We run robot arms in our own handling laboratories and repair them ourselves. We need a five-fingered robotic right hand that can take hold of tools and goods made for people.

1. Quantity: 100 hands a year.
2. 16 independently driven axes. Each finger must also move sideways at its root, and the thumb must work both beside the palm and opposite the fingers.
3. All drives sit on the hand's side of the arm flange. At most 270 mm from that flange to the straight middle fingertip; palm without thumb at most 115 mm wide.
4. At most 1.8 kg, including whatever attaches it to the arm.
5. Each fingertip presses 20 N for a few seconds, at any sideways position of its finger. The closed hand holds 15 kg.
6. Fingers go from straight to fully bent within 2 s, unloaded.
7. At least 100 pressure points over palm and digits, plus the size and direction of the force at each fingertip.
8. It mounts on an ISO 9409-1-50-4-M6 flange and comes off the arm with one hand key.
9. One four-pin, A-coded M8 connector brings 15 V and CAN. The supply gives 50 W.
10. When the arm's stop circuit cuts the supply, a person must be able to push the fingers open.
11. Dry indoor use, no washing.
12. One kind of spare finger fits all four finger places, and is changed on the bench without dismantling its neighbours.
13. We also exhibit the hand. Supply a short post that carries it by its normal arm attachment; the plinth is ours.

This is a premium product: function comes before price, but a broken finger must not cost us a hand. The maker is a small precision machine shop that assembles by hand. There is money for a few small, simple moulds and for no larger tooling.

The designer's answer:

**Sharing out sixteen axes**

Five digits with three drives each make 15, and the sixteenth swings the thumb round the palm. Each digit gets spread, knuckle bend and a middle joint. The four fingers need an end joint too, but no drive is left for it, so a crossed link couples it to the middle joint. The thumb has two phalanges and needs no such link.

The hard load is 20 N at a fingertip. On a straight finger it acts 93 mm above the knuckle (48 + 30 + 15), which asks 20 × 93 = 1.86 N m. Tendons from a forearm would carry that easily, but there is no forearm. A motor in the joint would need a reduction of over a thousand: an 8 mm motor stalls at about 1.4 mN m. So I put the motors in the palm and turn their torque into thrust with screws, which pull the fingers through rods.

**Thrust, and pushing the fingers open**

A 4 mm screw with 1 mm lead has a lead angle of 4.5 degrees. A sliding nut with a friction coefficient of 0.1 has a friction angle of 5.7 degrees and would lock, so a trapped hand could not be opened. Ball screws can be driven back. The price is that the hand lets go of its load when the supply is cut, and the drives have no brakes. That can crush a foot, so they must get spring-applied ones that slip: 15 kg asks 1.0 N m of each knuckle, and set to twice that for the jolt of a stop, they give way to a push of 2.0 / 0.048 = 42 N at the middle joint of a closed finger. Their setting, room and current are to be worked out, and homing waits until the hand is empty.

With a 16:1 gearhead, an 8 mm motor gives 1.38 × 16 × 0.81 × 2π × 0.9 / 1 = 101 N at stall, and 45 N continuously. A 10 mm motor held to 0.32 A gives 183 N, and 67 N continuously.

**Three drives behind each finger**

I set the fingers 24 mm apart. Three 8 mm motors abreast would fill that with no wall between them, so two drives stand in front, 12 mm apart, and one behind. The frame is 23.8 mm wide.

The two front sliders pull two rods on one pin of the proximal phalanx. Together they bend the finger; against each other they spread it. Both motors thus share the bending load. Separate drives would leave one motor to bend alone. The lever is 14.3 mm with the finger straight, so 20 N asks 1860 / (2 × 14.3) = 65 N of each screw, and a little more with the rear rod's pull. That is fine for seconds; about 13 N can be held for good.

The rear slider pulls a bell crank, and a bowed link leads from there to the middle phalanx. I estimate 84 N on this screw with the finger straight and 146 N in the worst posture. That is beyond the 8 mm motor, so the four rear drives get the 10 mm one.

Spreading is the weak direction, because one rod then takes most of the load. Larger front motors would give the thrust, but the small front rail blocks would not bear it at a wide spread. I keep the 8 mm motors, so the controller keeps the spread within 15 degrees either way, at some cost in reach.

**Knuckle and linkage**

A steel yoke carries each digit. It spreads on a hardened 6.35 mm journal in two needle bearings, and the finger bends on its two 2.5 mm trunnions. The bearing sleeve reaches forward over the rear screw, so it goes in after that screw.

The rods are split 42CrMo4 clamps round bronze balls. Threaded rod ends would be bought cheaply, but most of the rods have only 20.8 mm between centres. The rods' common pin is 2.5 mm thick because it spans 18.5 mm between the cheeks; a 2 mm pin would see (2.5/2)³ = 1.95 times the bending stress. The other linkage pins are 2 mm.

**A thumb that fits beside the palm**

The thumb has the same layout of three drives, but all with 8 mm motors: it has only one moving joint beyond the knuckle, and I estimate 78 N at most on any of its screws. In line the drives would reach 99 mm below its knuckle. I fold the motors back beside their screws with 1:1 toothed belts, and the housing ends at 71 mm. The module leans out by 33 degrees on an arm.

The swing drive lies across the bottom of the palm and pushes a 16 mm rocker. Its least lever is 11.2 mm. A 20 N push across the thumb's pad acts 89 mm from the swing axis, which asks 20 × 89 / 11.2 = 159 N, so this drive also has a 10 mm motor. A 20 N press on the pad's face tilts the arm's bearing with about 20 × 0.157 = 3.1 N m; a crossed roller bearing of 15 × 26 × 5 mm bears 11 N m.

**Touch**

Twenty pads carry small capacitive boards: 14 on the digits with four electrodes each and six on the palm with twelve, 128 in all. The skins are conductive rubber, with 0.2 mm of air over each electrode that pressure narrows. Each fingertip pad floats on a six-axis force sensor.

**What a hundred a year allows**

Finger frames, phalanges and the body frame are milled from 7075, which suits 400 finger frames a year without tooling. One frame holds the rail seats, bearing plates and knuckle head. Sliders and pad carriers are 6061. Flat links are laser-cut and then reamed; couplings and balls are turned. The moulding money goes into six small moulds for the skins.

The palm's front shell is milled aluminium, because a grasp presses on it. Its ribs end 0.1 mm from the finger frames and lead the load into them. The back shell and the thumb's covers carry little and are printed in PA12.

I buy the motors, ball screws, miniature rails, bearings, belts, force sensors and connector.

**Leads, arm and stand**

A driver board and a controller board are stacked behind the finger frames. One flexible circuit runs along each digit. It passes through the bend axis and lies in loose bights at the other joints. The thumb's leads have their bight inside the palm slot.

The flange bolts on their 50 mm circle would be hidden under the 69 mm wrist rim. A separate adapter is therefore bolted to the arm first. The hand's 28 mm spigot drops into it, a dowel clocks it, and four M4 cone-point screws draw it down from outside. For exhibitions the adapter sits on an acetal post, held by one M6 screw. Loose on a plain 40 mm foot, the hand could fall over by itself, because fingers and thumb bring its weight close to the foot's edge. The post therefore has a flange, 100 mm across and 6 mm thick, with four 5.5 mm holes for screws that suit the plinth. It is screwed down with the adapter on it, before the hand goes on. A push of 50 N at a straight fingertip, 276 mm up, then pulls at one screw with 50 × 276 / 92 = 150 N at most.

**Building and repairing it**

Each finger is built complete: rear drive, knuckle, front drives, rods, then phalanges. Two M3 screws hold it to the body frame. The boards follow, then the front shell, the thumb and the back shell. All four finger modules are alike; only the flexible circuit is laid out to the left or the right of the knuckle, according to the place. To change one, the shells, boards and thumb come off first in reverse order, which is slow, but the other fingers stay put.

There are no joint encoders. The hand homes on its stops at low current after each start, on a command that the operator gives once it is empty.

**Check against the brief**

- 100 a year: tooling met, with six small moulds only; the shop's machining and assembly hours for 100 hands are still to be worked out.
- 16 axes, with sideways fingers and an opposing thumb: met. Spread must narrow as a finger closes, down to none at 90 degrees of bend.
- Length: about 242 mm without brakes, which leaves 28 mm for them; to be checked once they are in. Palm width: met, 100 mm. Drives on the hand's side: met, 13 in the palm and three at the thumb.
- Mass: 1.41 kg was my budget with adapter and post; adding up the pieces gives about 1.63 kg, of which the post, which stays off the arm, is 0.09 kg. Under 1.8 kg either way without brakes, to be weighed with them.
- 20 N at a fingertip: met without spread, with 69 of 101 N on each front screw and at most 146 of 183 N on the rear one; to be tested at the spread limit of 15 degrees, where I estimate 93 N on one front screw and the motor gives 101 N at stall. A winding 22 K warmer loses that margin, so its heating over the few seconds has to be worked out first; if less than 93 N is left, the front motors must grow, but be held to 101 N to spare the rail blocks. Up to 21 degrees the cold motors would still give it, but from about 17 a front rail block would pass its static rating; beyond 21 it would be missed, and at 35 degrees a straight finger would give 17 N. Sideways it gives 2 × 6 × 101 / 93 = 13 N.
- 15 kg grasp: to be tested. Shared by four fingers on their proximal pads, it asks 147 / 4 × 27 mm = 1.0 N m of each knuckle, against 1.2 N m continuous.
- Closing in 2 s: to be tested. The front sliders travel 29.5 mm; at an estimated 17 mm/s that takes 1.7 s.
- Touch: met, 128 points and five force sensors.
- Flange, key and connector: met. The adapter has the 31.5 mm pilot, four 6.6 mm holes on the 50 mm circle and the 6 mm dowel hole; a 2 mm key frees the hand from it; the four-pin M8 connector bears 4 A and carries 3.3 A.
- 50 W: to be tested, because almost no margin is left. With every motor stalled I count 27 + 21 W for the motors and about 1.5 W for electronics. The brakes come on top, so the controller must cap the motors' total at 50 - 1.5 = 48.5 W less what the brakes draw; it has no such cap yet.
- Opening by hand without supply: missed, because until the drives have brakes the same cut drops the load. The brakes' slipping torque, room and current have to be worked out; then the effort of opening is to be tested against them.
- Dry indoor use: met; the linkages are open and unsealed.
- Spare finger: met, with the dismantling named above.
- Exhibition post: met; the plinth has to take its four screws.
- Cost: not costed.

Two weak spots remain. On a spread finger the small front rail blocks have little in hand at stall: I estimate 1.1 times their static rating at 20 degrees and 1.6 times at 35, and a straight line through the two gives 0.93 times at the limit of 15. And the many pins add up to an estimated 1.1 mm of free play at a straight fingertip. Both stay open: the block's load at 15 degrees must be calculated before release, and the buyer must be asked whether that play suits the smallest goods.

The model that follows has no brakes yet, and they hold up the hand's release. Its digits spread to 35 degrees, as the linkage allows, because the limit of 15 is a setting in the controller.

design.py (build123d, millimetres) builds the pieces and their assembly, and ends with product, the parts list, where each made piece names the folder of its shop programs. Its other words: bodies: what moves as one, the first standing still; joins: how the copies of a body hold; joints: a tree, each at 0 in the pose drawn; stops: copies that meet at the end of a range; loops: pins that close a linkage; couples: gears, screws, belts and cables; cables: drawn only; order: each copy with the way it comes from, and how far; show: about six seconds of the product at work; stands: false if it is held, hung or bolted down; mounted: what a wall, door or bench holds; yearly: how many are made in a year; spec: the ratings, loads, sizes and flows of such a product; drives: what moves each axis; tools: tool points with their payload. Part 1 of 4:

FILE: design.py
"""Five-fingered right hand with 16 ball-screw drives, linkage fingers and tactile pads, on its display stand."""
import math
from collections import defaultdict
from typing import NamedTuple

from build123d import *


# ---------------------------------------------------------------- sizes of one digit
# A digit's origin is its knuckle: x across, y toward the back of the hand, z toward the tip. Points are (y, z).
PIN, RUN, OVERSIZE = 2, 2.03, 0.02  # hardened pins ground to s6: 4 to 20 um tight in 2 H7, and greased where they run in 2.03 H7
TRUNNION, TRUNNION_PLAY = 2.5, 0.02
BOND = 0.03  # play of a bearing ring that is bonded in
LEAD_IN = 0.3
MICRO, MICRO_CLEAR, MICRO_HEAD, MICRO_WELL = 1.6, 1.7, 2.5, 2.6  # M1.6 precision screws
SMALL_HEADS = {MICRO: MICRO_HEAD, 2.5: 3.8}  # of countersunk precision screws
HALF, INNER, SIDE_PLAY = 11.25, 9.25, 0.1  # outer and inner faces of the cheeks
TONGUE = INNER - SIDE_PLAY
ROD_PIN = (-16, 13.3)
STOUT_PIN, STOUT_RUN = 2.5, 2.53  # the rod pin, which carries crank and rods from cheek to cheek; fitted like the others
FINGER_JOINT, THUMB_JOINT = (-10, 48), (-5, 43)
MIDDLE_LENGTH, MIDDLE_HALF = 30, 11
CRANK_IN, CRANK_OUT = (18.2, 5.2), (4.6, 7.8)  # from the rod pin
LEVER, THUMB_LEVER = (-4.2, 4.7), (-2.5, 5.5)  # where a link pulls a phalanx, from its joint; far from the dead point when curled
ANCHOR, HOOK = (1.6, 4.5), (-5, 1.8)  # ends of the crossed link, from the middle and the end joint
BOSS, EYE, JOINT_BOSS, END_BOSS, EAR = 2.1, 3.5, 7, 5.5, 3
LINK, LINK_SLOT, LINK_SHANK = 2.5, 1.35, 1.4
CRANK_FORK, CRANK_SLOT, CRANK_FLOOR = 11.5, 1.6, CRANK_OUT[1] - BOSS - 0.3  # fork and slot leave the crank's neck solid
CHEEK_EDGE, MIDDLE_EDGE, MIDDLE_FLOOR = -17.5, -5.5, 4.6
WINDOW_HALF, WINDOW_TOP, ROD_RELIEF = 4.5, 22.8, 0.6
PHALANX_HEEL = 4.3  # clears the yoke while the sliders home on their stops
BACK_SCREW = (5, -2.5)  # joins the thumb's halves, from its joint
BALL, SOCKET = 4.98, 5
BALLS = {"Ball": (PIN, 4.3, 2.3), "Knuckle ball": (STOUT_PIN, 4, 2.7)}  # bore, width, mouth
SHORT_ROD, LONG_ROD = 20.8, 27.4  # between ball centres
ROD_WIDTH, EYE_WIDTH, EYE_END, ROD_THICK, ROD_SCREW = 4.2, 2.1, 3.1, 2.1, 5.9
EYE_SWELL, EYE_BELLY = 0.3, (3.1, -0.9, 1.6)  # where a pull bends a half eye most it is so much deeper, and so wide, from, to
ROD_KEY, KEY_PLAY = (2, 1), 0.03  # crest and height of the tooth that locates the cap on the base; its flanks lean 45 degrees
FORK_HALF, FORK_GAP, REAR_GAP = 3.5, 2.2, 2.4  # crank, rocker and sliders; the long rod leans 23 degrees in the rear one

# pads: length, pitch of the screws, middle of the pad along its phalanx
LONG_PAD, SHORT_PAD = (18, 8), (14, 6)
FINGER_PAD_Z, THUMB_PAD_Z, MIDDLE_PAD_Z = 27, 26, 15
PAD_SCREW, CARRIER, SKIN = 2.5, 1.5, 3
# A finger's halves seat on the long carrier, and their seam stays open. The short carrier slips in between cheeks that are already spaced
SEAM_GAP, CARRIER_PLAY, CARRIER_GROOVE = 0.12, 0.06, 3.5
CARRIER_HALF = {"Long carrier": INNER, "Short carrier": INNER - CARRIER_PLAY}
TACTILE, PAD_BOARD, PAD_POCKET = 0.8, (15, 10), (13, 8)
CELL_GAP, CELL_RIB, PAD_ROWS, PALM_ROWS = 0.2, 1.2, 2, 6  # air over each electrode, and the skin's ribs between them
TIP_HALF, TIP_LENGTH, TIP_ROUND, THUMB_EXTRA = 10.5, 26.5, 9, 10
TIP_BACK, TIP_END, TIP_RIM, TIP_FLOOR, TIP_FACE, SKIN_START = 5.7, 1, -1.3, 0.5, -9.3, 4.1
THUMB_BACK, THUMB_CREASE, THUMB_END, THUMB_FACE, THUMB_CHIN, THUMB_JAW = 8, 12, 2.6, -12, -6.5, (-4.8, 3.4)
THUMB_NOTCH, THUMB_NOTCH_DEPTH = (-4.8, 6.5, 11), 0.4  # on the back of its tip: inner edge, from, to
SENSOR, SENSOR_Z, CORE = (16, 16, 4), 15, 2.5
SENSOR_SCREWS = [(-6.2, 9.2), (6.2, 9.2), (-5.2, 20), (5.2, 20)]
CORE_SCREWS = [(-4, SENSOR_Z), (4, SENSOR_Z)]


class Guide(NamedTuple):
    """A miniature profile rail with its long block."""

    block: tuple  # width, height, length
    height: float  # from the rail's seat to the block's face
    screw: float
    pitch: float
    well: float  # room for the screw's head
    rail: tuple  # width, height
    rail_screw: float
    rail_pitch: float


SIZE_3 = Guide((8, 3, 15.5), 4, 2, 5.5, 3.1, (3, 2.6), MICRO, 10)  # bears 575 N or 1.1 N m; a stalled front drive puts 0.6 N m of pitch on it
SIZE_5 = Guide((12, 4.5, 19), 6, 2.5, 7, 3.9, (5, 3.6), 2.5, 15)  # bears 1080 N or 2.3 N m; the leaning long rod puts 1.4 N m on it at the most

LANE_X, FRONT_Y, REAR_Y, BALL_OFFSET = 6, -7.4, 7, 6
SCREW, LEAD, SCREW_LENGTH, JOURNAL = 4, 1, 46, 3
NUT, NUT_LENGTH, NUT_TOP = 9, 10, -4  # heights on a slider count from its ball
NUT_LOCK, NOTCH, SET_SCREW = -6.2, 0.6, 2  # a set screw in its recess keys a nut that is bonded in
SLIDER_BACK, SLIDER_FOOT, SLIDER_HALF, REAR_FOOT, REAR_STOP = 6.5, -17.4, 5.7, -19.7, -3.5
BLOCK_SHIFT, BLOCK_Z, REAR_BLOCK_Z = 1.9, -12.4, -13.2
SLIT, CLAMP_SCREWS = 1, [(-6.3, -5.7), (-6.3, BLOCK_Z)]  # the slit is wide enough to take the fin beside the screw wells with it
RAILS = {"Front": (SIZE_3, 48, -33.1, (-1, 1)), "Rear": (SIZE_5, 40, -32.6, (-1, 0, 1)), "Swing": (SIZE_3, 55, -42.2, (-2, 0, 2))}  # guide, length, middle, the holes that take screws
PLATE_TOP, PLATE, THUMB_PLATE, MOTOR_FACE, WEB = -57.2, 2.5, 3.3, -70.6, 1.2
THRUST_BEARING, THRUST_FLANGE = (3, 8, 6), (9.5, 0.7)
# The rail leads: the bearing is bonded where the screw puts it with the slider run down, and the motor is locked where coupling or belt put it.
THRUST_SEAT, NOSE_CLEAR = THRUST_BEARING[1] + 0.3, 6.2
HUB_TOP = PLATE_TOP - PLATE - THRUST_FLANGE[1]
LOCK_NUT, LOCK_COLLAR, LOCK_THREAD = (5, 1.8), (4.4, 0.3), 1.9  # across, high; the journal's thread under the bearing
COUPLING, COUPLING_LENGTH, COUPLING_SEAT, SET_SCREWS = 6, 5.6, 2.7, (1.4, 4.2)
MOTOR, CURL_MOTOR = (8, 28), (10, 32)  # diameter, length; the larger curls the fingers and swings the thumb
REAR_LIFT = CURL_MOTOR[1] - MOTOR[1]  # a finger's rear drive stands higher, so that its motor ends level with the others
NOSE, NOSE_PITCH, NOSE_LENGTH, NOSE_NUT, SHAFT, FLAT = 5.5, 0.5, 2.5, 8, 2, 0.2
SHAFT_LENGTH, THUMB_SHAFT_LENGTH = 2.9, 3.7
FRAME_HALF, FRAME_FRONT, FRAME_BACK, FRAME_TOP, FRAME_WALL = 11.9, -12.8, 21.2, -9, 3
LANE_HALF, SPINE_HALF = 6.2, 3
CROSS_WALL, POCKET_HALF, STOP_X, STOP_TOP = 1.7, 7.2, (9.8, 13.2), -7.5
HEAD, HEAD_Y, HEAD_FOOT = 8.3, 12, -12
# Two needle bearings of 3 kN carry each yoke. The front one takes 660 N at most from 20 N on the fingertip, and 1 kN when the drives stall.
KNUCKLE_BEARING, CUP_PRESS, SLEEVE, SLEEVE_FLANGE = (6.35, 11.11, 6.35), 0.02, 14, (15.6, 1)
THRUST_WASHER, END_FLOAT = (12.4, 6.6, 0.5), 0.03  # the float is that of each washer
SLEEVE_Y = FRAME_BACK - 2 * KNUCKLE_BEARING[2]
FRAME_SCREWS = (-9.5, -68)
YOKE_HALF, YOKE_ARM, YOKE_BASE = 2.8, 7.2, (5.5, SLEEVE_Y - THRUST_WASHER[2] - END_FLOAT)
PULLEY_TEETH, PULLEY_WIDTH, PULLEY_FLANGE, BELT_TEETH, BELT_PITCH, BELT_WIDTH = 24, 3.2, 0.3, 61, 1, 3
BELT_Z = HUB_TOP - LOCK_THREAD - PULLEY_WIDTH / 2
BELT_SPAN = (BELT_TEETH - PULLEY_TEETH) * BELT_PITCH / 2
FOLDED_X, FOLDED_FACE = 10.5, PLATE_TOP - THUMB_PLATE + WEB
FOLDED_Y = FRONT_Y + math.sqrt(BELT_SPAN**2 - (FOLDED_X - LANE_X) ** 2)
THUMB_HALF, THUMB_FOOT, FOOT, LEG_X, LEG_Y = 14.5, -66.2, 3.3, (6.3, 12), (16.5, 28)
FOOT_SCREWS = [(x, y) for x in (-9.2, 9.2) for y in (19.3, 25)]
HOOD_SCREW, CORNER_SCREW = (12.8, 16.5, -11.2), (13.3, -16.7, -49)  # where the housing's screws enter the thumb's frame, on its right
LIP_SCREW = (11.9, 9.2, STOP_TOP)  # set back, so that a straight driver passes the yoke

# ---------------------------------------------------------------- sizes of the hand
PITCH, KNUCKLE_Y, KNUCKLE_Z = 24, -1, 171
FINGER_X = {"index": 1.5 * PITCH, "middle": 0.5 * PITCH, "ring": -0.5 * PITCH, "little": -1.5 * PITCH}
POSE = {"index": (3, 15, 26), "middle": (-3, -2, 30), "ring": (-13, 2, 29), "little": (-14, 46, 42), "thumb": (-5, -3, 16)}  # spread, bend, middle joint
SPREAD, BEND, CURL, SWING = (-35, 35), (-3, 90), (0, 90), (0, 90)  # at work, but that the controller keeps the spread within 15; homing takes a straight digit on to a bend of -12.4
PALM_HALF, PALM_FRONT, PALM_SEAM, PALM_BACK = 50, -20.5, 15, 40
PALM_BOTTOM, PALM_LIP, PALM_TOP, PALM_CORNER, PALM_EDGE, WALL = 60, 149.5, 167, 11, 4.5, 1.5
PALM_WAIST, PALM_TAPER = 84, 8  # below this height its sides lean in, by so many degrees
HEEL, HEEL_Z = 64, (67, 81)  # covers the wrist behind the palm
HOOD, HOOD_HOLE = 10, 4
SLOT_X, SLOT_Z, SLOT_OPEN = 0.5, (69, 79.5), (15.5, 20.2)
PALM_TAB = (-35, -21.5, 57)  # a step under the front edge: from, to, down to
PALM_PAD, SMALL_PALM_PAD, PAD_PITCH, PAD_ROW, PALM_SKIN = (21.6, 39.6), (21.6, 31), 22.2, 108, 2.5
PALM_BOARD, SMALL_PALM_BOARD, PALM_WINDOW = (19, 36), (19, 28), (13, 14)
SHELL_SCREWS = {"front": [(11.5, 88.5), (11.5, 96.5)], "back": [(18.5, 88.5), (18.5, 96.5), (22, 161.5)]}
PRINT_CLEAR, SHELL_SLOT = 1.8, 0.6  # ISO 273 medium; the back shell's upper screws lie in slots that take up its shrinkage
BASE_Z, BASE_TOP, BASE_EDGE = PALM_BOTTOM + WALL, 64.5, -15.8
BODY_FRONT, BODY_BACK, BODY_HALF, BODY_TOP = KNUCKLE_Y + FRAME_BACK, 23.7, PALM_HALF - WALL - 0.1, 164.5
BODY_REAR, BODY_STEP = 33.5, (77.5, 80.5)
WRIST_Y, WRIST_Z, NECK, RIM, RIM_HEIGHT = 15, 48, 60, 69, 2
ISO_CIRCLE, ISO_PILOT, ISO_DOWEL = 50, 31.5, 6  # ISO 9409-1-50-4-M6
REAR_SCREWS, SLOT_SCREWS = [(-19, 30.7), (19, 30.7)], [(-10, -10), (10, -10)]  # hold the wrist
BODY_SCREWS = [(-9, 30.7), (4, 30.7), (-14, 7.5)]
COLLAR, COLLAR_HEIGHT, POST, COLLAR_SCREW_TURN, COLLAR_SCREW_Z = 67, 14, 40, 45, -8.5
PIVOT, SWUNG = (35, -6), 74
THUMB_AT, THUMB_LEAN = (9, 66, 124.5), 33  # its knuckle: beside the axis, out from it, high
ROCKER, ROCKER_TURN = 16, 45  # square to its screw at half swing, and 44 degrees or more from a dead point
SWING_Y, SWING_Z, SWING_PLATE_X, SWING_SCREW = 17.5, 70.6, 1.5, 38
SWING_DROP, SWING_REACH, SWING_BALL = 2.2, 12, -19.5  # the swing slider's ball: under, beside and along the screw
SWING_RAIL_Z, SWING_BLOCKS = 82.8, (-9.5, -25.5)  # two blocks take the rod's 2.2 N m as a couple of 140 N
SWING_BEARING, RING_TOP, HUB, LUG, COVER = (15, 26, 5), 63.7, 9.5, 29, 1.5
CASE_HALF, CASE_FRONT, CASE_SEAM, CASE_BACK, CASE_TOP, CASE_BOTTOM, CASE_SHOULDER = 17, -21, 4.5, 32, STOP_TOP + WALL, -71.3, 4
DRIVER_BOARD, CONTROL_BOARD, BOARD = (92, 62), (76, 40), 1.6
DRIVER_Y, DRIVER_Z, BOARD_GAP = 25.8, 125, 5
STACK_SCREWS = [(x, z) for x in (-23, 23) for z in (-14, 14)]
CONNECTOR_Z, CONNECTOR_WALL = 87.5, 3.5
# sockets on the boards, as (x, z) from their middle
MOTOR_SOCKETS = [((3.5 - k) * 11, z) for z in (-26.5, 26.5) for k in range(8)]
CURL_SOCKETS, SWING_SOCKET = (8, 11, 12, 14), 15
SENSOR_SOCKETS = [(31.5, -17), (31.5, 17), (8, 17), (-8, 17), (-31.5, 17), (14, -17), (-31.5, -17)]
SUPPLY_SOCKET, LINK_SOCKET = (-3, -16), (41.2, 33.2)  # the link: x on the driver and on the controller board

X, Y, Z = Vector(1, 0, 0), Vector(0, 1, 0), Vector(0, 0, 1)
UP, DOWN = (Align.CENTER, Align.CENTER, Align.MIN), (Align.CENTER, Align.CENTER, Align.MAX)
CUT = Mode.SUBTRACT
COARSE = {1.6: 0.35, 2: 0.4, 2.5: 0.45, 3: 0.5, 4: 0.7, 5: 0.8, NOSE: NOSE_PITCH, 6: 1, 8: 1.25}


# ---------------------------------------------------------------- sketching aids
def side(x):
    """Sketch in (y, z); extrudes toward +x."""
    return Plane.YZ.offset(x)


def front(y):
    """Sketch in (x, z); extrudes toward -y."""
    return Plane.XZ.offset(-y)


def plan(z):
    return Plane.XY.offset(z)


def plus(a, b):
    return (a[0] + b[0], a[1] + b[1])


def turned(p, angle):
    c, s = math.cos(math.radians(angle)), math.sin(math.radians(angle))
    return (p[0] * c - p[1] * s, p[0] * s + p[1] * c)


def heading(a, b=(0, 0)):
    return math.degrees(math.atan2(a[1] - b[1], a[0] - b[0]))


def wrapped(circles):
    """The face inside a string drawn anticlockwise round circles (u, v, r); a negative r makes a hollow, 0 a corner."""
    lines = []
    for a, b in zip(circles, circles[1:] + circles[:1]):
        way = heading(b, a) - math.degrees(math.asin((b[2] - a[2]) / math.dist(a[:2], b[:2])))
        lines.append((plus(a, turned((0, -a[2]), way)), plus(b, turned((0, -b[2]), way)), way))
    edges = []
    for (start, end, way), following in zip(lines, lines[1:] + lines[:1]):
        if math.dist(start, end) > 1e-5:
            edges.append(Edge.make_line(start, end))
        if math.dist(end, following[0]) > 1e-5:
            edges.append(Edge.make_tangent_arc(end, turned((1, 0), way), following[0]))
    return Face(Wire(edges))


def rounded(corners):
    """The face of an anticlockwise polygon (u, v), whose corners (u, v, r) are rounded."""
    circles = []
    for before, p, after in zip(corners[-1:] + corners[:-1], corners, corners[1:] + corners[:1]):
        bend = (heading(after, p) - heading(p, before) + 180) % 360 - 180
        r = math.copysign(p[2], bend) if len(p) > 2 else 0
        circles.append((*plus(p, turned((0, r / math.cos(math.radians(bend / 2))), heading(p, before) + bend / 2)), r))
    return wrapped(circles)


def both(half):
    """An outline that is symmetric about u = 0, from its right half, bottom to top."""
    return half + [(-p[0], *p[1:]) for p in half[::-1] if p[0]]


def span(u0, u1, v0, v1, r=0):
    u0, u1, v0, v1 = min(u0, u1), max(u0, u1), min(v0, v1), max(v0, v1)
    return rounded([(u0, v0, r), (u1, v0, r), (u1, v1, r), (u0, v1, r)])


def edges_at(part, axis, *places):
    """The edges that lie flat at these coordinates."""
    return [e for e in part.edges() if any(all(abs((e @ t).dot(axis) - v) < 1e-4 for t in (0, 0.3, 0.6, 1)) for v in places)]


class Bore(NamedTuple):
    """A hole from its mouth. kind: drilled, reamed, tapped (drawn at the major diameter) or flat (a counterbore); sink: its chamfer's diameter."""

    at: tuple
    way: Vector
    d: float
    depth: float
    kind: str = "drilled"
    sink: float = 0
    blind: bool = False

    @property
    def drill(self):
        return round(round(self.d * 20) / 20 - {"tapped": COARSE.get(self.d), "reamed": 0.15 if self.d < 4 else 0.2}.get(self.kind, 0), 2)

    @property
    def drilled_depth(self):
        return self.depth + self.blind * {"tapped": 2 * COARSE.get(self.d, 0), "reamed": 0.6}.get(self.kind, 0)


def bore(holes):
    """Cuts holes into the part that is being built."""
    for h in holes:
        lead = max(h.sink - h.d, 0) / 2
        section = [(0, 0), (h.d / 2 + lead, 0), *[(h.d / 2, lead)] * bool(lead), (h.d / 2, h.depth)]
        if h.drilled_depth > h.depth:
            section += [(h.drill / 2, h.depth), (h.drill / 2, h.drilled_depth)]
        section.append((0, h.drilled_depth + 0.3 * h.drill * h.blind))
        plane = Plane(origin=h.at, z_dir=h.way)
        revolve(plane * Face(Wire.make_polygon([(r, 0, z) for r, z in section])), Axis(h.at, h.way), mode=CUT)


def cross(p, x0, x1, d=PIN, lead=0.4):
    """A reamed pin hole through the point (y, z), from x0 to x1."""
    return Bore((x0, *p), X if x1 > x0 else -X, d, abs(x1 - x0), "reamed", d + lead if lead else 0)


def sunk(at, way, depth, d=MICRO):
    """The seat of a countersunk precision screw."""
    return Bore(at, way, round(d + 0.1, 1), depth, sink=SMALL_HEADS[d])


def along_rail(use):
    """Where a rail's screws stand along its drive."""
    guide, _, middle, holes = RAILS[use]
    return [middle + k * guide.rail_pitch for k in holes]


def paired(p):
    """A point and its mirror image in x."""
    return [(s * p[0], *p[1:]) for s in (-1, 1)]


HOLES = {}  # by piece

# ---------------------------------------------------------------- frames
LANES = {"a": (-LANE_X, FRONT_Y), "b": (LANE_X, FRONT_Y), "c": (0, REAR_Y)}
FOLDED = {"a": (-FOLDED_X, FOLDED_Y), "b": (FOLDED_X, FOLDED_Y), "c": (0, REAR_Y + BELT_SPAN)}
RAIL_X = {"a": -LANE_X - BLOCK_SHIFT, "b": LANE_X + BLOCK_SHIFT}
UPRIGHT_Y, SPINE_Y = FRONT_Y + SLIDER_BACK + SIZE_3.height, REAR_Y + SLIDER_BACK + SIZE_5.height
LANE_RAILS = {"a": "Front", "b": "Front", "c": "Rear"}
RAIL_HOLES = {k: [sunk((RAIL_X[k], UPRIGHT_Y + FRAME_WALL, z), -Y, FRAME_WALL) for z in along_rail("Front")] for k in "ab"}
RAIL_HOLES["c"] = [sunk((0, FRAME_BACK, z), -Y, FRAME_BACK - SPINE_Y, SIZE_5.rail_screw) for z in along_rail("Rear")]
REAR_FLOOR, POST_DEPTH, CORNER_Y = PLATE_TOP + REAR_LIFT, 3.5, REAR_Y + SLIDER_BACK - 0.3
DIGIT_FRAME_HOLES = [
    Bore((0, HEAD_Y, 0), Y, SLEEVE + BOND, FRAME_BACK - HEAD_Y, "bored", SLEEVE + 2 * LEAD_IN),
    Bore((0, FRAME_BACK, 0), -Y, SLEEVE + BOND, 1, "bored", SLEEVE + 2 * LEAD_IN),  # its rear mouth
    *[h for holes in RAIL_HOLES.values() for h in holes],
]
HOLES["Finger frame"] = [
    *DIGIT_FRAME_HOLES,
    *[Bore((*LANES[k], PLATE_TOP), -Z, THRUST_SEAT, PLATE) for k in "ab"],
    Bore((*LANES["c"], REAR_FLOOR + 0.5), -Z, THRUST_SEAT, PLATE + 0.5),
    Bore((*LANES["c"], MOTOR_FACE), Z, CURL_MOTOR[0] + 0.6, REAR_LIFT, "flat"),
    *[Bore((*p, MOTOR_FACE + REAR_LIFT * (k == "c")), Z, NOSE_CLEAR, WEB, sink=NOSE_CLEAR + 2 * LEAD_IN) for k, p in LANES.items()],
    *[Bore((0, FRAME_BACK, z), -Y, 3, 5.5, "tapped", blind=True) for z in FRAME_SCREWS],
]
HOOD_HOLES = [Bore(p, -Y, 2, 5, "tapped", blind=True) for p in paired(HOOD_SCREW)]
LIP_HOLES = [Bore(p, -Z, MICRO, 3.3, "tapped", blind=True) for p in paired(LIP_SCREW)]
CORNER_HOLES = [Bore(p, -Z, MICRO, POST_DEPTH, "tapped") for p in paired(CORNER_SCREW)]
HOLES["Thumb frame"] = [
    *DIGIT_FRAME_HOLES,
    *[Bore((*p, PLATE_TOP - THUMB_PLATE), Z, THRUST_FLANGE[0] + 0.5, THUMB_PLATE - PLATE, "flat") for p in LANES.values()],
    *[Bore((*p, PLATE_TOP - PLATE), Z, THRUST_SEAT, PLATE + (REAR_LIFT + 0.5) * (k == "c")) for k, p in LANES.items()],
    *[Bore((*p, PLATE_TOP - THUMB_PLATE), Z, NOSE_CLEAR, WEB) for p in FOLDED.values()],
    *[Bore((*p, THUMB_FOOT), Z, 2, 5.3, "tapped", blind=True) for p in FOOT_SCREWS],
    *HOOD_HOLES,
    *LIP_HOLES,
    *CORNER_HOLES,
]


def digit_frame(thumb):
    """Three rail seats, the screws' bearing plates, the motors' webs and the knuckle's bearing head in one piece."""
    half = THUMB_HALF if thumb else FRAME_HALF
    under, rib = PLATE_TOP - (THUMB_PLATE if thumb else PLATE), -16
    with BuildPart() as frame:
        with BuildSketch(front(FRAME_BACK)):
            add(span(-half, half, under, FRAME_TOP))
        extrude(amount=FRAME_BACK - UPRIGHT_Y)
        with BuildSketch(front(FRAME_BACK)):  # head
            add(rounded(both([(HEAD + 3, FRAME_TOP - 1), (HEAD + 2.5, FRAME_TOP), (HEAD, FRAME_TOP, 2), (HEAD, 0)])) & span(-half, half, rib, 0))
            Circle(HEAD)
        extrude(amount=FRAME_BACK - HEAD_Y)
        with BuildSketch(front(HEAD_Y)):  # stops of the front blocks
            add([span(s * STOP_X[0], s * min(half, STOP_X[1]), FRAME_TOP, STOP_TOP) for s in (-1, 1)])
        extrude(amount=HEAD_Y)
        with BuildSketch(front(SPINE_Y)):  # lane of the rear slider, which stops on the head
            add(rounded(both([(LANE_HALF, REAR_FLOOR, 4.1), (LANE_HALF, HEAD_FOOT, 3.1)])))
        extrude(amount=SPINE_Y, mode=CUT)
        with BuildSketch(front(HEAD_Y)):
            add(span(-LANE_HALF, LANE_HALF, rib, 0))
        extrude(amount=HEAD_Y, mode=CUT)
        with BuildSketch(front(FRAME_BACK)):  # windows between the ribs
            for z0, z1 in [(REAR_FLOOR + 0.8, rib)] if thumb else [(REAR_FLOOR + 0.8, -33), (-30, rib)]:
                add([span(s * SPINE_HALF, s * 20, z0, z1, 3.1) for s in (-1, 1)])
        extrude(amount=FRAME_BACK - UPRIGHT_Y - FRAME_WALL, mode=CUT)
        with BuildSketch(front(FRAME_BACK)):  # room for the rear block's corners at the ends of its stroke
            add([span(s * SPINE_HALF, s * (LANE_HALF + 1.6), z, z + inward, 1.6) for s in (-1, 1) for z, inward in ((REAR_FLOOR, 10), (HEAD_FOOT, -10))])
        extrude(amount=FRAME_BACK - CORNER_Y, mode=CUT)
        with BuildSketch(front(UPRIGHT_Y)):  # plate of the front bearings
            add(span(-half, half, under, PLATE_TOP))
        extrude(amount=UPRIGHT_Y - FRAME_FRONT)
        with BuildSketch(front(UPRIGHT_Y)):  # closes the rear bearing's seat
            add(rounded(both([(5, under), (5, PLATE_TOP), (2.6, PLATE_TOP, 2.1), (2.6, REAR_FLOOR)])))
        extrude(amount=2.4)
        if thumb:
            with BuildSketch(front(LEG_Y[1] + 1.5)):  # web of the rear motor
                add(span(-half, half, under, FOLDED_FACE))
            extrude(amount=LEG_Y[1] + 1.5 - FRAME_BACK)
            with BuildSketch(front(LEG_Y[1])):  # legs beside the belts
                add(rounded(both([(LEG_X[1], THUMB_FOOT), (half, under)])))
                add(span(-LEG_X[0], LEG_X[0], THUMB_FOOT - 5, under, 1.6), mode=CUT)
            extrude(amount=LEG_Y[1] - LEG_Y[0])
            for s in (-1, 1):
                with BuildSketch(side(s * half)):  # bay of a side motor
                    add(span(UPRIGHT_Y + FRAME_WALL / 2, LEG_Y[0], FOLDED_FACE, REAR_FLOOR + 3, 1.6))
                extrude(amount=s * (LANE_HALF - half), mode=CUT)
            with BuildSketch(front(FRAME_BACK)):  # seats of the hood
                add([span(s * 9.3, s * half, rib, FRAME_TOP + 1) for s in (-1, 1)])
            extrude(amount=FRAME_BACK - HOOD_SCREW[1], mode=CUT)
            x, y, z = CORNER_SCREW
            with BuildSketch(front(UPRIGHT_Y)):  # posts for the front shell
                add([span(s * (2 * x - half), s * half, z - POST_DEPTH, z) for s in (-1, 1)])
            extrude(amount=UPRIGHT_Y - y + half - x)
        else:
            with BuildSketch(side(-half)):  # foot, and web of the front motors
                add(span(-CROSS_WALL, FRAME_BACK, MOTOR_FACE, under))
                add(span(FRAME_FRONT, 0, MOTOR_FACE, MOTOR_FACE + WEB))
            extrude(amount=2 * half)
            with BuildSketch(front(FRAME_BACK)):  # pocket of the rear coupling
                add(span(-POCKET_HALF, POCKET_HALF, MOTOR_FACE + WEB + REAR_LIFT, under + REAR_LIFT, 2.1))
            extrude(amount=FRAME_BACK - CROSS_WALL, mode=CUT)
        bore(HOLES["Thumb frame" if thumb else "Finger frame"])
    return frame.part


def make_finger_frame():
    return digit_frame(thumb=False)


def make_thumb_frame():
    return digit_frame(thumb=True)


# ---------------------------------------------------------------- sliders: origin on the screw's axis, level with the ball on all but the swing slider
SLIDER_FRONT, REAR_FRONT, SCREW_SEAT = -9, -8, SLIDER_BACK - 1.25
SWING_FRONT, SLIM_HALF, SWING_LUG = -5.6, 5.5, 2.3
SWING_FOOT, SWING_FORK = -17.5, (-11, -15)  # the fork's top steps back from the arm's hub
SWING_FLANGE = (7, 3.8)  # width, thickness
# of each slider: where its blocks' faces lie across and behind the screw, and their middles along it
CARRIAGES = {
    "Left slider": (-BLOCK_SHIFT, SLIDER_BACK, [BLOCK_Z]),
    "Right slider": (BLOCK_SHIFT, SLIDER_BACK, [BLOCK_Z]),
    "Rear slider": (0, SLIDER_BACK, [REAR_BLOCK_Z]),
    "Swing slider": (SWING_Z - SWING_RAIL_Z, BODY_FRONT - SIZE_3.height - SWING_Y, SWING_BLOCKS),
}
BLOCK_HOLES = {}
for name, (x, y, middles) in CARRIAGES.items():
    guide, wall = SIZE_5 if name == "Rear slider" else SIZE_3, SWING_FLANGE[1] if name == "Swing slider" else SLIDER_BACK - SCREW_SEAT
    BLOCK_HOLES[name] = [Bore((x, y - wall, z + s * guide.pitch / 2), Y, guide.screw + 0.1, wall) for z in middles for s in (-1, 1)]


def nut_seat(top, foot):
    floor = NUT_TOP - NUT_LENGTH
    return [Bore((0, 0, top), -Z, NUT, top - floor, "bored"), Bore((0, 0, floor), -Z, NUT - 1.5, floor - foot)]


def wells(name, guide, face):
    """The block's screws are driven through the empty nut seat, by holes in the face."""
    return [*[Bore((h.at[0], face, h.at[2]), Y, guide.well, SCREW_SEAT - face, "flat") for h in BLOCK_HOLES[name]], *BLOCK_HOLES[name]]


def nut_key(face):
    return Bore((0, face, NUT_LOCK), Y, MICRO, -face - NUT / 2 + 0.2, "tapped")


CLAMPS = {}
for name, hand in (("Left slider", -1), ("Right slider", 1)):
    CLAMPS[name] = [sunk((hand * SLIDER_HALF, *p), -hand * X, SLIDER_HALF - SLIT / 2) for p in CLAMP_SCREWS]
    HOLES[name] = [
        *nut_seat(3, SLIDER_FOOT),
        *wells(name, SIZE_3, SLIDER_FRONT),
        *CLAMPS[name],
        *[Bore((-hand * SLIDER_HALF, *p), hand * X, MICRO, SLIDER_HALF - SLIT / 2, "tapped") for p in CLAMP_SCREWS],
        cross((-BALL_OFFSET, 0), hand * SLIDER_HALF, -hand * SLIDER_HALF),
    ]
HOLES["Rear slider"] = [*nut_seat(NUT_TOP, REAR_FOOT), *wells("Rear slider", SIZE_5, REAR_FRONT), nut_key(REAR_FRONT), cross((-BALL_OFFSET, 0), FORK_HALF, -FORK_HALF)]
HOLES["Swing slider"] = [*nut_seat(NUT_TOP, SWING_FOOT), *BLOCK_HOLES["Swing slider"], nut_key(SWING_FRONT), cross((-SWING_REACH, SWING_BALL), SWING_DROP + FORK_HALF, SWING_DROP - FORK_HALF)]


def make_right_slider():
    """Two screws across the slit clamp the ball nut."""
    lug = -SLIDER_FRONT - BALL_OFFSET
    with BuildPart() as slider:
        with BuildSketch(plan(SLIDER_FOOT)):
            add(rounded([(-SLIDER_HALF, SLIDER_FRONT, 2.4), (SLIDER_HALF, SLIDER_FRONT, 2.4), (SLIDER_HALF, SLIDER_BACK), (-1, SLIDER_BACK), (-SLIDER_HALF, 1.4)]))
        extrude(amount=lug - SLIDER_FOOT)
        with BuildSketch(side(-SLIDER_HALF)):
            add(rounded([(SLIDER_FRONT, SLIDER_FOOT), (SLIDER_BACK, SLIDER_FOOT), (SLIDER_BACK, NUT_TOP), (lug - BALL_OFFSET, NUT_TOP), (lug - BALL_OFFSET, lug, lug), (SLIDER_FRONT, lug, lug)]))
        extrude(amount=2 * SLIDER_HALF, mode=Mode.INTERSECT)
        with Locations((0, 0, NUT_TOP)):
            Box(5.4, 20, 10, align=UP, mode=CUT)
        with BuildSketch(front(0)):
            add(span(-SLIT / 2, SLIT / 2, SLIDER_FOOT, NUT_TOP))
        extrude(amount=-SLIDER_FRONT, mode=CUT)
        bore(HOLES["Right slider"])
    return slider.part


def make_left_slider():
    with BuildPart() as slider:
        add(make_right_slider())
        mirror(about=Plane.YZ, mode=Mode.REPLACE)
    return slider.part


REAR_SECTION = both([(FORK_HALF, REAR_FRONT), (FORK_HALF, -4, 4.1), (SLIM_HALF, -2.2), (SLIM_HALF, 2.4), (3, SLIDER_BACK)])


def make_rear_slider():
    lug = -REAR_FRONT - BALL_OFFSET
    with BuildPart() as slider:
        with BuildSketch(plan(REAR_FOOT)):
            add(rounded(REAR_SECTION))
        extrude(amount=NUT_TOP - REAR_FOOT)
        with BuildSketch(side(-FORK_HALF)):
            add(rounded([(REAR_FRONT, NUT_TOP), (lug - BALL_OFFSET, NUT_TOP), (lug - BALL_OFFSET, lug, lug), (REAR_FRONT, lug, lug)]))
        extrude(amount=2 * FORK_HALF)
        with Locations((0, 0, NUT_TOP)):
            Box(2 * REAR_GAP, 20, 10, align=UP, mode=CUT)
        with BuildSketch(plan(NUT_TOP)):  # homes against the frame's head
            add(span(-3, 3, HEAD_Y - REAR_Y, SLIDER_BACK))
        extrude(amount=REAR_STOP - NUT_TOP)
        bore(HOLES["Rear slider"])
    return slider.part


def make_swing_slider():
    """Its fork stands beside the nut and passes under the fingers' motors; its flange reaches back over the bearing's wall to the second block."""
    (x, y, middles), (width, thick) = CARRIAGES["Swing slider"], SWING_FLANGE
    inner, outer, reach = SWING_DROP - FORK_HALF, SWING_DROP + FORK_HALF, -SWING_REACH - SWING_LUG
    with BuildPart() as slider:
        with BuildSketch(plan(SWING_FOOT)):
            add(rounded([(outer, SWING_FRONT), (outer, SLIM_HALF, 5), (-SLIM_HALF, SLIM_HALF, 5), (-SLIM_HALF, y, 1.6), (x, y), (x, y - thick), (-SLIM_HALF, y - thick), (inner, SWING_FRONT)]))
        extrude(amount=NUT_TOP - SWING_FOOT)
        with BuildSketch(plan(NUT_TOP)):  # flange
            add(span(x - width / 2, x + width / 2, y - thick, y))
        extrude(amount=middles[1] - SIZE_3.pitch - NUT_TOP)
        with BuildSketch(side(inner)):  # fork
            add(span(-SWING_REACH, SWING_FRONT, SWING_FOOT, SWING_FORK[0]))
            add(span(reach, SWING_FRONT - 1.5, SWING_BALL - SWING_LUG, SWING_FORK[1]))
        extrude(amount=2 * FORK_HALF)
        with BuildSketch(plan(NUT_TOP)):
            add(span(SWING_DROP - FORK_GAP, SWING_DROP + FORK_GAP, -20, SWING_FRONT, 1.6))
        extrude(amount=-20, mode=CUT)
        bore(HOLES["Swing slider"])
    return slider.part


# ---------------------------------------------------------------- couplings, rods and balls
HOLES["Coupling"] = [
    Bore((0, 0, 0), -Z, SHAFT, COUPLING_LENGTH, "reamed"),
    *[Bore((0, -COUPLING / 2, -z), Y, MICRO, COUPLING, "tapped") for z in SET_SCREWS],
]


def make_coupling():
    """One reamed bore centres the screw's plain end and the motor's shaft, and a set screw stands on the flat of each. It goes in through the motor's hole."""
    with BuildPart() as coupling:
        tube(COUPLING, SHAFT, -COUPLING_LENGTH, 0)
        chamfer(edges_at(coupling, Z, -COUPLING_LENGTH, 0), LEAD_IN)
        bore(HOLES["Coupling"][1:])
    return coupling.part


for name, length in (("Short", SHORT_ROD), ("Long", LONG_ROD)):
    HOLES[f"{name} rod cap"] = [sunk((0, -ROD_THICK, z), Y, ROD_THICK) for z in (ROD_SCREW, length - ROD_SCREW)]
    HOLES[f"{name} rod base"] = [Bore((0, 0, z), Y, MICRO, ROD_THICK, "tapped") for z in (ROD_SCREW, length - ROD_SCREW)]


def rod_key(length, way):
    """Corners (y, z) of the base's tooth (1) or the cap's notch (-1)."""
    crest, height, middle = ROD_KEY[0] / 2 + KEY_PLAY * (way < 0), ROD_KEY[1], length / 2
    return [(0, middle - crest - height), (0, middle + crest + height), (-height, middle + crest), (-height, middle - crest)]


def rod_half(name, length, way):
    """Half of a rod, split through both ball sockets; origin at the lower ball."""
    neck, (belly, *swell) = ROD_SCREW - 0.7, EYE_BELLY
    with BuildPart() as rod:
        with BuildSketch(side(-ROD_WIDTH / 2)):
            with Locations((0, EYE_SWELL), (0, length - EYE_SWELL)):
                Circle(EYE + EYE_SWELL)
            add(span(-ROD_THICK, ROD_THICK, 0, length))
            add(span(0, -way * 5, -5, length + 5), mode=CUT)
            add(rounded(rod_key(length, way)), mode=Mode.ADD if way > 0 else CUT)
        extrude(amount=ROD_WIDTH)
        with BuildSketch(front(0)):
            end = [(EYE_WIDTH / 2, -EYE_END), (EYE_WIDTH / 2, -SOCKET / 2), *[(belly / 2, z) for z in swell], (EYE_WIDTH / 2, EYE), (ROD_WIDTH / 2, neck)]
            add(rounded(both(end + [(x, length - z) for x, z in end[::-1]])))
        extrude(amount=2 * EYE, both=True, mode=Mode.INTERSECT)
        with Locations((0, 0, 0), (0, 0, length)):
            Sphere(SOCKET / 2, rotation=(0, 90, 0), mode=CUT)
        bore(HOLES[name])
    return rod.part


def make_short_rod_cap():
    return rod_half("Short rod cap", SHORT_ROD, -1)


def make_short_rod_base():
    return rod_half("Short rod base", SHORT_ROD, 1)


def make_long_rod_cap():
    return rod_half("Long rod cap", LONG_ROD, -1)


def make_long_rod_base():
    return rod_half("Long rod base", LONG_ROD, 1)


def rod_ball(name):
    pin, width, mouth = BALLS[name]
    with BuildPart() as ball:
        with BuildSketch(Plane.XZ):
            Circle(BALL / 2)
            add(span(pin / 2, BALL, -width / 2, width / 2), mode=Mode.INTERSECT)
        revolve(axis=Axis.Z)
        bore([Bore((0, 0, width / 2), -Z, pin, width, sink=mouth)])
    return ball.part


def make_ball():
    return rod_ball("Ball")


def make_knuckle_ball():
    return rod_ball("Knuckle ball")


# ---------------------------------------------------------------- knuckle, crank and links
def make_knuckle_sleeve():
    """Carries the front bearing out over the rear screw, and so goes in after it; z = 0 is its front face."""
    seat, outer, flange = (KNUCKLE_BEARING[1] - CUP_PRESS) / 2, SLEEVE / 2, SLEEVE_FLANGE[0] / 2
    shoulder, end = HEAD_Y - SLEEVE_Y, FRAME_BACK - SLEEVE_Y
    with BuildPart() as sleeve:
        with BuildSketch(Plane.XZ):
            add(rounded([(seat + LEAD_IN, 0), (outer, 0), (outer, shoulder - SLEEVE_FLANGE[1]), (flange, shoulder - SLEEVE_FLANGE[1]), (flange, shoulder), (outer, shoulder),
                         (outer, end - LEAD_IN), (outer - LEAD_IN, end), (seat + LEAD_IN, end), (seat, end - LEAD_IN), (seat, LEAD_IN)]))  # fmt: skip
        revolve(axis=Axis.Z)
    return sleeve.part


YOKE_END, YOKE_JOURNAL = FRAME_BACK + END_FLOAT + THRUST_WASHER[2], KNUCKLE_BEARING[0] - 0.005  # h5
YOKE_NECK, NECK_ROOT, NECK_END, NECK_RAMP = 6, 0.4, 9, 0.5  # relief for the grinding wheel
HOLES["Yoke"] = [Bore((0, YOKE_END, 0), -Y, 3, 4.8, "tapped", blind=True)]


def make_yoke():
    """Spreads on its journal, which is hardened and ground for the needles. The finger bends on its two trunnions, which the cheeks close over."""
    with BuildPart() as yoke:
        with BuildSketch(plan(-YOKE_HALF)):
            add(rounded(both([(TONGUE, -YOKE_HALF), (TONGUE, EAR + 1, 1.6), (HALF, EAR + 2.6), (HALF, YOKE_BASE[1], 2)])))
            add(span(-YOKE_ARM, YOKE_ARM, -10, YOKE_BASE[0], 2.1), mode=CUT)
        extrude(amount=2 * YOKE_HALF)
        with BuildSketch(side(-HALF)):
            add(rounded([(-YOKE_HALF, -YOKE_HALF, YOKE_HALF), (HEAD_Y, -YOKE_HALF), (HEAD_Y, YOKE_HALF), (-YOKE_HALF, YOKE_HALF, YOKE_HALF)]))
        extrude(amount=2 * HALF, mode=Mode.INTERSECT)
        with BuildSketch(side(-HALF), side(TONGUE)):
            Circle((TRUNNION - TRUNNION_PLAY) / 2)
        extrude(amount=HALF - TONGUE)
        with BuildSketch():
            back, neck, journal = YOKE_BASE[1], YOKE_NECK / 2, YOKE_JOURNAL / 2
            add(rounded([(0, back - 1), (neck + 1, back - 1), (neck + 1, back), (neck, back, NECK_ROOT), (neck, NECK_END), (journal, NECK_END + NECK_RAMP),
                         (journal, YOKE_END - LEAD_IN), (journal - LEAD_IN, YOKE_END), (0, YOKE_END)]))  # fmt: skip
        revolve(axis=Axis.Y)
        with BuildSketch(front(SLEEVE_Y)):  # the flats run on over the neck's root
            add([span(-5, 5, s * YOKE_HALF, s * 5) for s in (-1, 1)])
        extrude(amount=SLEEVE_Y, mode=CUT)
        bore(HOLES["Yoke"])
    return yoke.part


HOLES["Bell crank"] = [cross((0, 0), FORK_HALF, -FORK_HALF, STOUT_RUN), cross(CRANK_IN, FORK_HALF, -FORK_HALF), cross(CRANK_OUT, FORK_HALF, -FORK_HALF)]


def make_bell_crank():
    """Origin on the rod pin. Its hollow edges clear the rods when the finger is spread."""
    with BuildPart() as crank:
        with BuildSketch(side(-FORK_HALF)):
            add(wrapped([(0, 0, 2.3), (11.5, -4.4, -8.3), (*CRANK_IN, 2.3), (*CRANK_OUT, BOSS), (-0.3, 5.6, -3.2)]))
        extrude(amount=2 * FORK_HALF)
        with BuildSketch(plan(-5)):  # fork of the long rod
            add(span(-FORK_GAP, FORK_GAP, CRANK_FORK, 30, 1.6))
        extrude(amount=15, mode=CUT)
        with BuildSketch(plan(CRANK_FLOOR)):  # slot of the link
            add(span(-CRANK_SLOT, CRANK_SLOT, -5, 30))
        extrude(amount=10, mode=CUT)
        bore(HOLES["Bell crank"])
    return crank.part


def link_length(joint, lever):
    return math.dist(plus(ROD_PIN, CRANK_OUT), plus(joint, lever))


# length between the eyes, and the knee: along the link, and to the left of it
LINKS = {"Middle link": (link_length(FINGER_JOINT, LEVER), 25, 2), "Thumb link": (link_length(THUMB_JOINT, THUMB_LEVER), 19, 2), "End link": (math.dist(ANCHOR, plus((0, MIDDLE_LENGTH), HOOK)), 7, -0.5)}
for name, (length, *_) in LINKS.items():
    HOLES[name] = [Bore((x, 0, LINK), -Z, RUN, LINK, "reamed") for x in (0, length)]


def link(name):
    """A bowed flat link along x."""
    length, *knee = LINKS[name]
    with BuildPart() as flat:
        with BuildSketch():
            add(rounded([(0, -LINK_SHANK), (knee[0], knee[1] - LINK_SHANK, 15), (length, -LINK_SHANK), (length, LINK_SHANK), (knee[0], knee[1] + LINK_SHANK, 15), (0, LINK_SHANK)]))
            with Locations((0, 0), (length, 0)):
                Circle(BOSS)
        extrude(amount=LINK)
        bore(HOLES[name])
    return flat.part


def make_middle_link():
    return link("Middle link")


def make_thumb_link():
    return link("Thumb link")


def make_end_link():
    return link("End link")


# ---------------------------------------------------------------- phalanges
def pad_screws(edge, middle, pad):
    return [(edge + PAD_SCREW, middle + s * pad[1] / 2) for s in (-1, 1)]


SEAM = -LINK_SLOT
for name, thumb, hand in (("Proximal body", 0, 1), ("Proximal cheek", 0, -1), ("Thumb body", 1, 1), ("Thumb cheek", 1, -1)):
    joint, outer = THUMB_JOINT if thumb else FINGER_JOINT, hand * HALF
    HOLES[name] = [
        cross((0, 0), hand * INNER, outer, TRUNNION),
        cross(ROD_PIN, outer, hand * INNER, STOUT_PIN),
        cross(joint, outer, hand * INNER),
        *[sunk((outer, *p), -hand * X, HALF - INNER) for p in (pad_screws(CHEEK_EDGE, THUMB_PAD_Z, SHORT_PAD) if thumb else pad_screws(CHEEK_EDGE, FINGER_PAD_Z, LONG_PAD))],
    ]
    if not thumb:
        HOLES[name].append(cross(plus(joint, ANCHOR), outer, hand * LINK_SLOT))
BACK_SCREW_AT, BACK_SCREW_SEAT = plus(THUMB_JOINT, BACK_SCREW), HALF - 2
HOLES["Thumb body"] += [Bore((HALF, *BACK_SCREW_AT), -X, 3.2, HALF - BACK_SCREW_SEAT, "flat"), Bore((BACK_SCREW_SEAT, *BACK_SCREW_AT), -X, MICRO_CLEAR, BACK_SCREW_SEAT - SEAM)]

HOLES["Thumb cheek"] += [Bore((SEAM, *BACK_SCREW_AT), -X, MICRO, 6.2, "tapped", blind=True)]


def proximal_half(name, thumb, hand):
    """One cheek with its share of the back; the seam lies beside the link's slot."""
    joint, heel, back = THUMB_JOINT if thumb else FINGER_JOINT, PHALANX_HEEL, 5
    jy, jz = joint
    pad_foot, pad_top = (THUMB_PAD_Z + s * SHORT_PAD[0] / 2 if thumb else FINGER_PAD_Z + s * LONG_PAD[0] / 2 for s in (-1, 1))
    boss = JOINT_BOSS + 0.5 * thumb
    with BuildPart() as half:
        with BuildSketch(side(-HALF)):
            notch = (jy - boss - 2.8, pad_top + 4.5, -3.2)
            add(wrapped([
                (0, 0, EAR), (EAR + 1.6, heel - 1.6, -1.6), (back, heel, 0), (back - 20, 13, 20), (*joint, boss), notch,
                (CHEEK_EDGE, pad_top, 0), (CHEEK_EDGE - 3.2, pad_foot, -3.2), (*ROD_PIN, 3.3), (-17, -6, -14)]))  # fmt: skip
        extrude(amount=2 * HALF)
        fillet([e for e in edges_at(half, X, -HALF, HALF) if (e @ 0.5).Z > pad_top or (e @ 0.5).Z > heel + 0.1 and (e @ 0.5).Y > jy], 1)
        with BuildSketch(side(-INNER)):  # room for the linkage
            if thumb:
                wall = [(back - 1, heel - 0.01), (back - 1.6, 16, 10), (jy + 5.4, jz - 8, 2.1), (jy + 2.9, jz - 4.5), (jy + 3.8, jz - 0.4), (15, jz - 0.4)]
                add(rounded([(-30, -10), (15, -10), (15, heel - 0.01), *wall, (15, 70), (-30, 70)]))
            else:
                wall = [(15, heel - 0.01, 0), (back - 1, heel - 0.01, 0), (back - 21.6, 13, 20), (jy + 3.9, jz - 7, 2.1), (jy + 5, jz - 2.5, -2.1), (*joint, 2.7), (*plus(joint, ANCHOR), -2), (15, jz + ANCHOR[1] + 2, 0)]
                add(wrapped([(-30, -10, 0), (15, -10, 0), *wall, (15, 70, 0), (-30, 70, 0)]))
        extrude(amount=2 * INNER, mode=CUT)
        with BuildSketch(side(-INNER - ROD_RELIEF)):  # clears the rods at full spread
            add(span(-30, -10, 0, ROD_PIN[1] - 2.5, 1.6))
        extrude(amount=2 * (INNER + ROD_RELIEF), mode=CUT)
        with BuildSketch(side(-WINDOW_HALF)):  # window for the crank and the long rod
            add(rounded([(-10, -5), (10, -5), (10, WINDOW_TOP - 2), (-10, WINDOW_TOP + 4)]))
        extrude(amount=2 * WINDOW_HALF, mode=CUT)
        if not thumb:
            with BuildSketch(side(-LINK_SLOT)):  # slot for the end link
                add(span(-20, 10, jz + 1.6, 70))
            extrude(amount=2 * LINK_SLOT, mode=CUT)
        split(bisect_by=side(SEAM + SEAM_GAP if hand > 0 and not thumb else SEAM), keep=Keep.TOP if hand > 0 else Keep.BOTTOM)
        bore(HOLES[name])
    return half.part


def make_proximal_body():
    return proximal_half("Proximal body", False, 1)


def make_proximal_cheek():
    return proximal_half("Proximal cheek", False, -1)


def make_thumb_body():
    return proximal_half("Thumb body", True, 1)


def make_thumb_cheek():
    return proximal_half("Thumb cheek", True, -1)


HOLES["Middle phalanx"] = [
    cross((0, 0), TONGUE, -TONGUE, RUN),
    cross(LEVER, TONGUE, -TONGUE),
    cross((0, MIDDLE_LENGTH), MIDDLE_HALF, -MIDDLE_HALF),
    *[sunk((s * MIDDLE_HALF, *p), -s * X, MIDDLE_HALF - INNER) for s in (-1, 1) for p in pad_screws(MIDDLE_EDGE, MIDDLE_PAD_Z, SHORT_PAD)],
]


def make_middle_phalanx():
    """Origin on the middle joint."""
    shoulder, block = JOINT_BOSS + 0.3, 9
    with BuildPart() as phalanx:
        with BuildSketch(side(-MIDDLE_HALF)):
            add(wrapped([(MIDDLE_EDGE, shoulder, 0), (JOINT_BOSS, shoulder, 0), (JOINT_BOSS - 10, 12, 10), (0.3, MIDDLE_LENGTH, END_BOSS), (MIDDLE_EDGE, MIDDLE_PAD_Z + SHORT_PAD[0] / 2, 0)]))
        extrude(amount=2 * MIDDLE_HALF)
        fillet([e for e in edges_at(phalanx, X, -MIDDLE_HALF, MIDDLE_HALF) if (e @ 0.5).Z > shoulder + 0.1 and (e @ 0.5).Y > MIDDLE_EDGE + 0.01], 0.8)
        with BuildSketch(side(-TONGUE)):  # knuckle, hollowed round the proximal phalanx's anchor lug
            add(wrapped([(0, 0, 2.45), (*ANCHOR, -2.25), (JOINT_BOSS, ANCHOR[1] + 2.25, 0), (JOINT_BOSS, shoulder, 0), (MIDDLE_EDGE, shoulder, 0), (*LEVER, BOSS)]))
        extrude(amount=2 * TONGUE)
        with BuildSketch(front(MIDDLE_FLOOR)):
            add(span(-INNER, INNER, block, 50, 2.1))
            add(span(-LINK_SLOT, LINK_SLOT, -5, block + 1))
        extrude(amount=15, mode=CUT)
        with BuildSketch(front(10)):  # the back ends short of the tip
            add(span(-INNER, INNER, MIDDLE_LENGTH - 2, 50, 2.1))
        extrude(amount=10, mode=CUT)
        bore(HOLES["Middle phalanx"])
    return phalanx.part


def tip_outline(inset=0.0):
    """A fingertip's pad from the front, in (x, z)."""
    half = TIP_HALF - inset
    return rounded(both([(half - 2.2 + 0.25 * inset, SKIN_START + inset, 1.5), (half, SKIN_START + 8, 15 - inset), (half, TIP_LENGTH - inset, TIP_ROUND - inset)]))


WELL_Y = TIP_FLOOR + 0.8
TIPS = {"Finger tip": (0, HOOK, TIP_BACK, END_BOSS + 0.6), "Thumb tip": (THUMB_EXTRA, THUMB_LEVER, THUMB_BACK, JOINT_BOSS + 0.8)}  # added length, link pin, back, end of the tongue
for name, (extra, hook, back, _) in TIPS.items():
    HOLES[name] = [
        cross((0, 0), TONGUE, -TONGUE, RUN),
        cross(hook, TONGUE, -TONGUE),
        *[Bore((x, back, z + extra), -Y, MICRO_WELL, back - WELL_Y, "flat") for x, z in SENSOR_SCREWS],
        *[Bore((x, WELL_Y, z + extra), -Y, MICRO_CLEAR, WELL_Y - TIP_FLOOR) for x, z in SENSOR_SCREWS],
    ]


def sensor_outline(play=0.0, extra=0):
    half, z0, z1 = SENSOR[0] / 2 + play, SENSOR_Z + extra - SENSOR[1] / 2 - play, SENSOR_Z + extra + SENSOR[1] / 2 + play
    return rounded(both([(half, z0, 2.5 + play), (half, z1, 3.5 + play)]))


def tip_body(name):
    """Origin on the last joint. The back slopes toward the pad."""
    extra, hook, back, neck = TIPS[name]
    top, heel, chin = TIP_LENGTH + extra, 1.3, SKIN_START + extra - 0.4
    if extra:
        ridge, jaw, slot = [(back, -5), (back, THUMB_CREASE), (THUMB_END, top)], [(TIP_RIM, chin, 0), (THUMB_CHIN + 1, chin - 1, 1)], chin + 2
    else:
        ridge, jaw, slot = [(back + 5 * (back - TIP_END) / top, -5), (TIP_END, top)], [(TIP_RIM, hook[1] + 2, 0)], hook[1] + 3.7
    with BuildPart() as tip:
        with BuildSketch(front(back + 2)):
            add(rounded(both([(TONGUE, -5), (TONGUE, neck, 6), (TIP_HALF, neck + 4.5, 6), (TIP_HALF, top, TIP_ROUND)])))
        extrude(amount=back + 10)
        with BuildSketch(side(-TIP_HALF)):
            beyond = plus(ridge[-1], turned((1, 0), heading(ridge[-1], ridge[-2])))
            add(rounded([(back + 3, -5), (back + 3, beyond[1]), beyond, *[(*p, 12) for p in ridge[-2:0:-1]], ridge[0]]))
        extrude(amount=2 * TIP_HALF, mode=CUT)
        backs = [f for f in tip.faces() if f.normal_at().Y > 0.5]
        fillet([e for e in Shell(backs).edges() if (e @ 0.5).Z > -4 and sum(e in f.edges() for f in backs) == 1], 1.4)
        with BuildSketch(side(-TIP_HALF)):
            add(wrapped([(*(THUMB_JAW if extra else hook), 2), (0, 0, 2.7), (4.4, heel - 1.6, -1.6), (back + 1, heel, 0), (back + 1, top + 1, 0), (TIP_RIM, top + 1, 0), *jaw]))
        extrude(amount=2 * TIP_HALF, mode=Mode.INTERSECT)
        with BuildSketch(front(TIP_FLOOR)):  # seat of the force sensor
            add(sensor_outline(0.1, extra))
        extrude(amount=10, mode=CUT)
        if extra:
            with BuildSketch(front(back)):
                add(span(-2 * TIP_HALF, *THUMB_NOTCH, 1.3))
            extrude(amount=THUMB_NOTCH_DEPTH, mode=CUT)
        with BuildSketch(front(1.5)):  # slot for the link and the flexible circuit
            add(rounded(both([(LINK_SLOT, -5), (LINK_SLOT, slot, 1.3)])))
        extrude(amount=10, mode=CUT)
        bore(HOLES[name])
    return tip.part


def make_finger_tip():
    return tip_body("Finger tip")


def make_thumb_tip():
    return tip_body("Thumb tip")


# ---------------------------------------------------------------- pads: z points out of the pad, y along the finger
CORE_Y = TIP_FLOOR - SENSOR[2]
CORE_FLOOR = CORE - 1.3
HOLES["Tip core"] = [sunk((x, z, CORE_FLOOR), -Z, CORE_FLOOR) for x, z in CORE_SCREWS]


def make_tip_core():
    """Floats on the force sensor and carries board and skin."""
    with BuildPart() as core:
        with BuildSketch():
            add(tip_outline(1.5))
        extrude(amount=CORE)
        with BuildSketch(plan(CORE_FLOOR)):
            with Locations((0, SENSOR_Z)):
                RectangleRounded(*PAD_POCKET, 1.6)
        extrude(amount=CORE, mode=CUT)
        with BuildSketch():  # way for the flexible circuit
            add(span(-1.6, 1.6, 0, SENSOR_Z - 2, 1.55))
        extrude(amount=CORE, mode=CUT)
        bore(HOLES["Tip core"])
    return core.part


SKIRT = CORE_Y - TIP_RIM + 0.3


# The skins are of a carbon-loaded, conductive compound. Conductive adhesive ties the middle rib to the board's 0 V land,
# so each cell's roof is the second plate over its electrode: any object that presses narrows the gap, and a hand that is only near is screened off.
# A finger pad's cell has 0.9 pF and gains 4 to 7 fF a newton; its converter steps 0.25 fF.
def cells(size, rows):
    """The middles of a tactile board's two columns of electrodes, and the size of one."""
    pitch = size[0] / 2 - CELL_RIB / 4, (size[1] - CELL_RIB / 2) / rows
    return [(s * pitch[0] / 2, s * ((rows - 1) / 2 - k) * pitch[1]) for s in (1, -1) for k in range(rows)], (pitch[0] - CELL_RIB, pitch[1] - CELL_RIB)


def air_cells(size, rows, y=0):
    middles, (width, height) = cells(size, rows)
    return [span(u - width / 2, u + width / 2, y + v - height / 2, y + v + height / 2, 0.5) for u, v in middles]


def tip_skin(face):
    """Flat in the middle, with a wide bevel round it; z = 0 lies on the sensor."""
    skirt, shoulder = SKIRT, face - 3.8
    with BuildPart() as skin:
        with BuildSketch(plan(skirt)):
            add(tip_outline())
        extrude(amount=shoulder - skirt)
        loft([plan(shoulder) * tip_outline(), plan(face) * tip_outline(3)], ruled=True)
        fillet(edges_at(skin, Z, face), 2)
        with BuildSketch(plan(CORE)):
            add(tip_outline(1.5))
        extrude(amount=-5, mode=CUT)
        with Locations((0, SENSOR_Z, CORE)):
            Box(PAD_BOARD[0] + 0.2, PAD_BOARD[1] + 0.2, TACTILE, align=UP, mode=CUT)
        with BuildSketch(plan(CORE + TACTILE)):
            add(air_cells(PAD_BOARD, PAD_ROWS, SENSOR_Z))
        extrude(amount=CELL_GAP, mode=CUT)
        with Locations((0, SKIN_START, CORE + 1.2)):  # notch for the flexible circuit
            Box(3.2, 3.4, 10, align=DOWN, mode=CUT)
    return skin.part


def make_tip_skin():
    return tip_skin(CORE_Y - TIP_FACE)


def make_thumb_skin():
    return tip_skin(CORE_Y - THUMB_FACE)
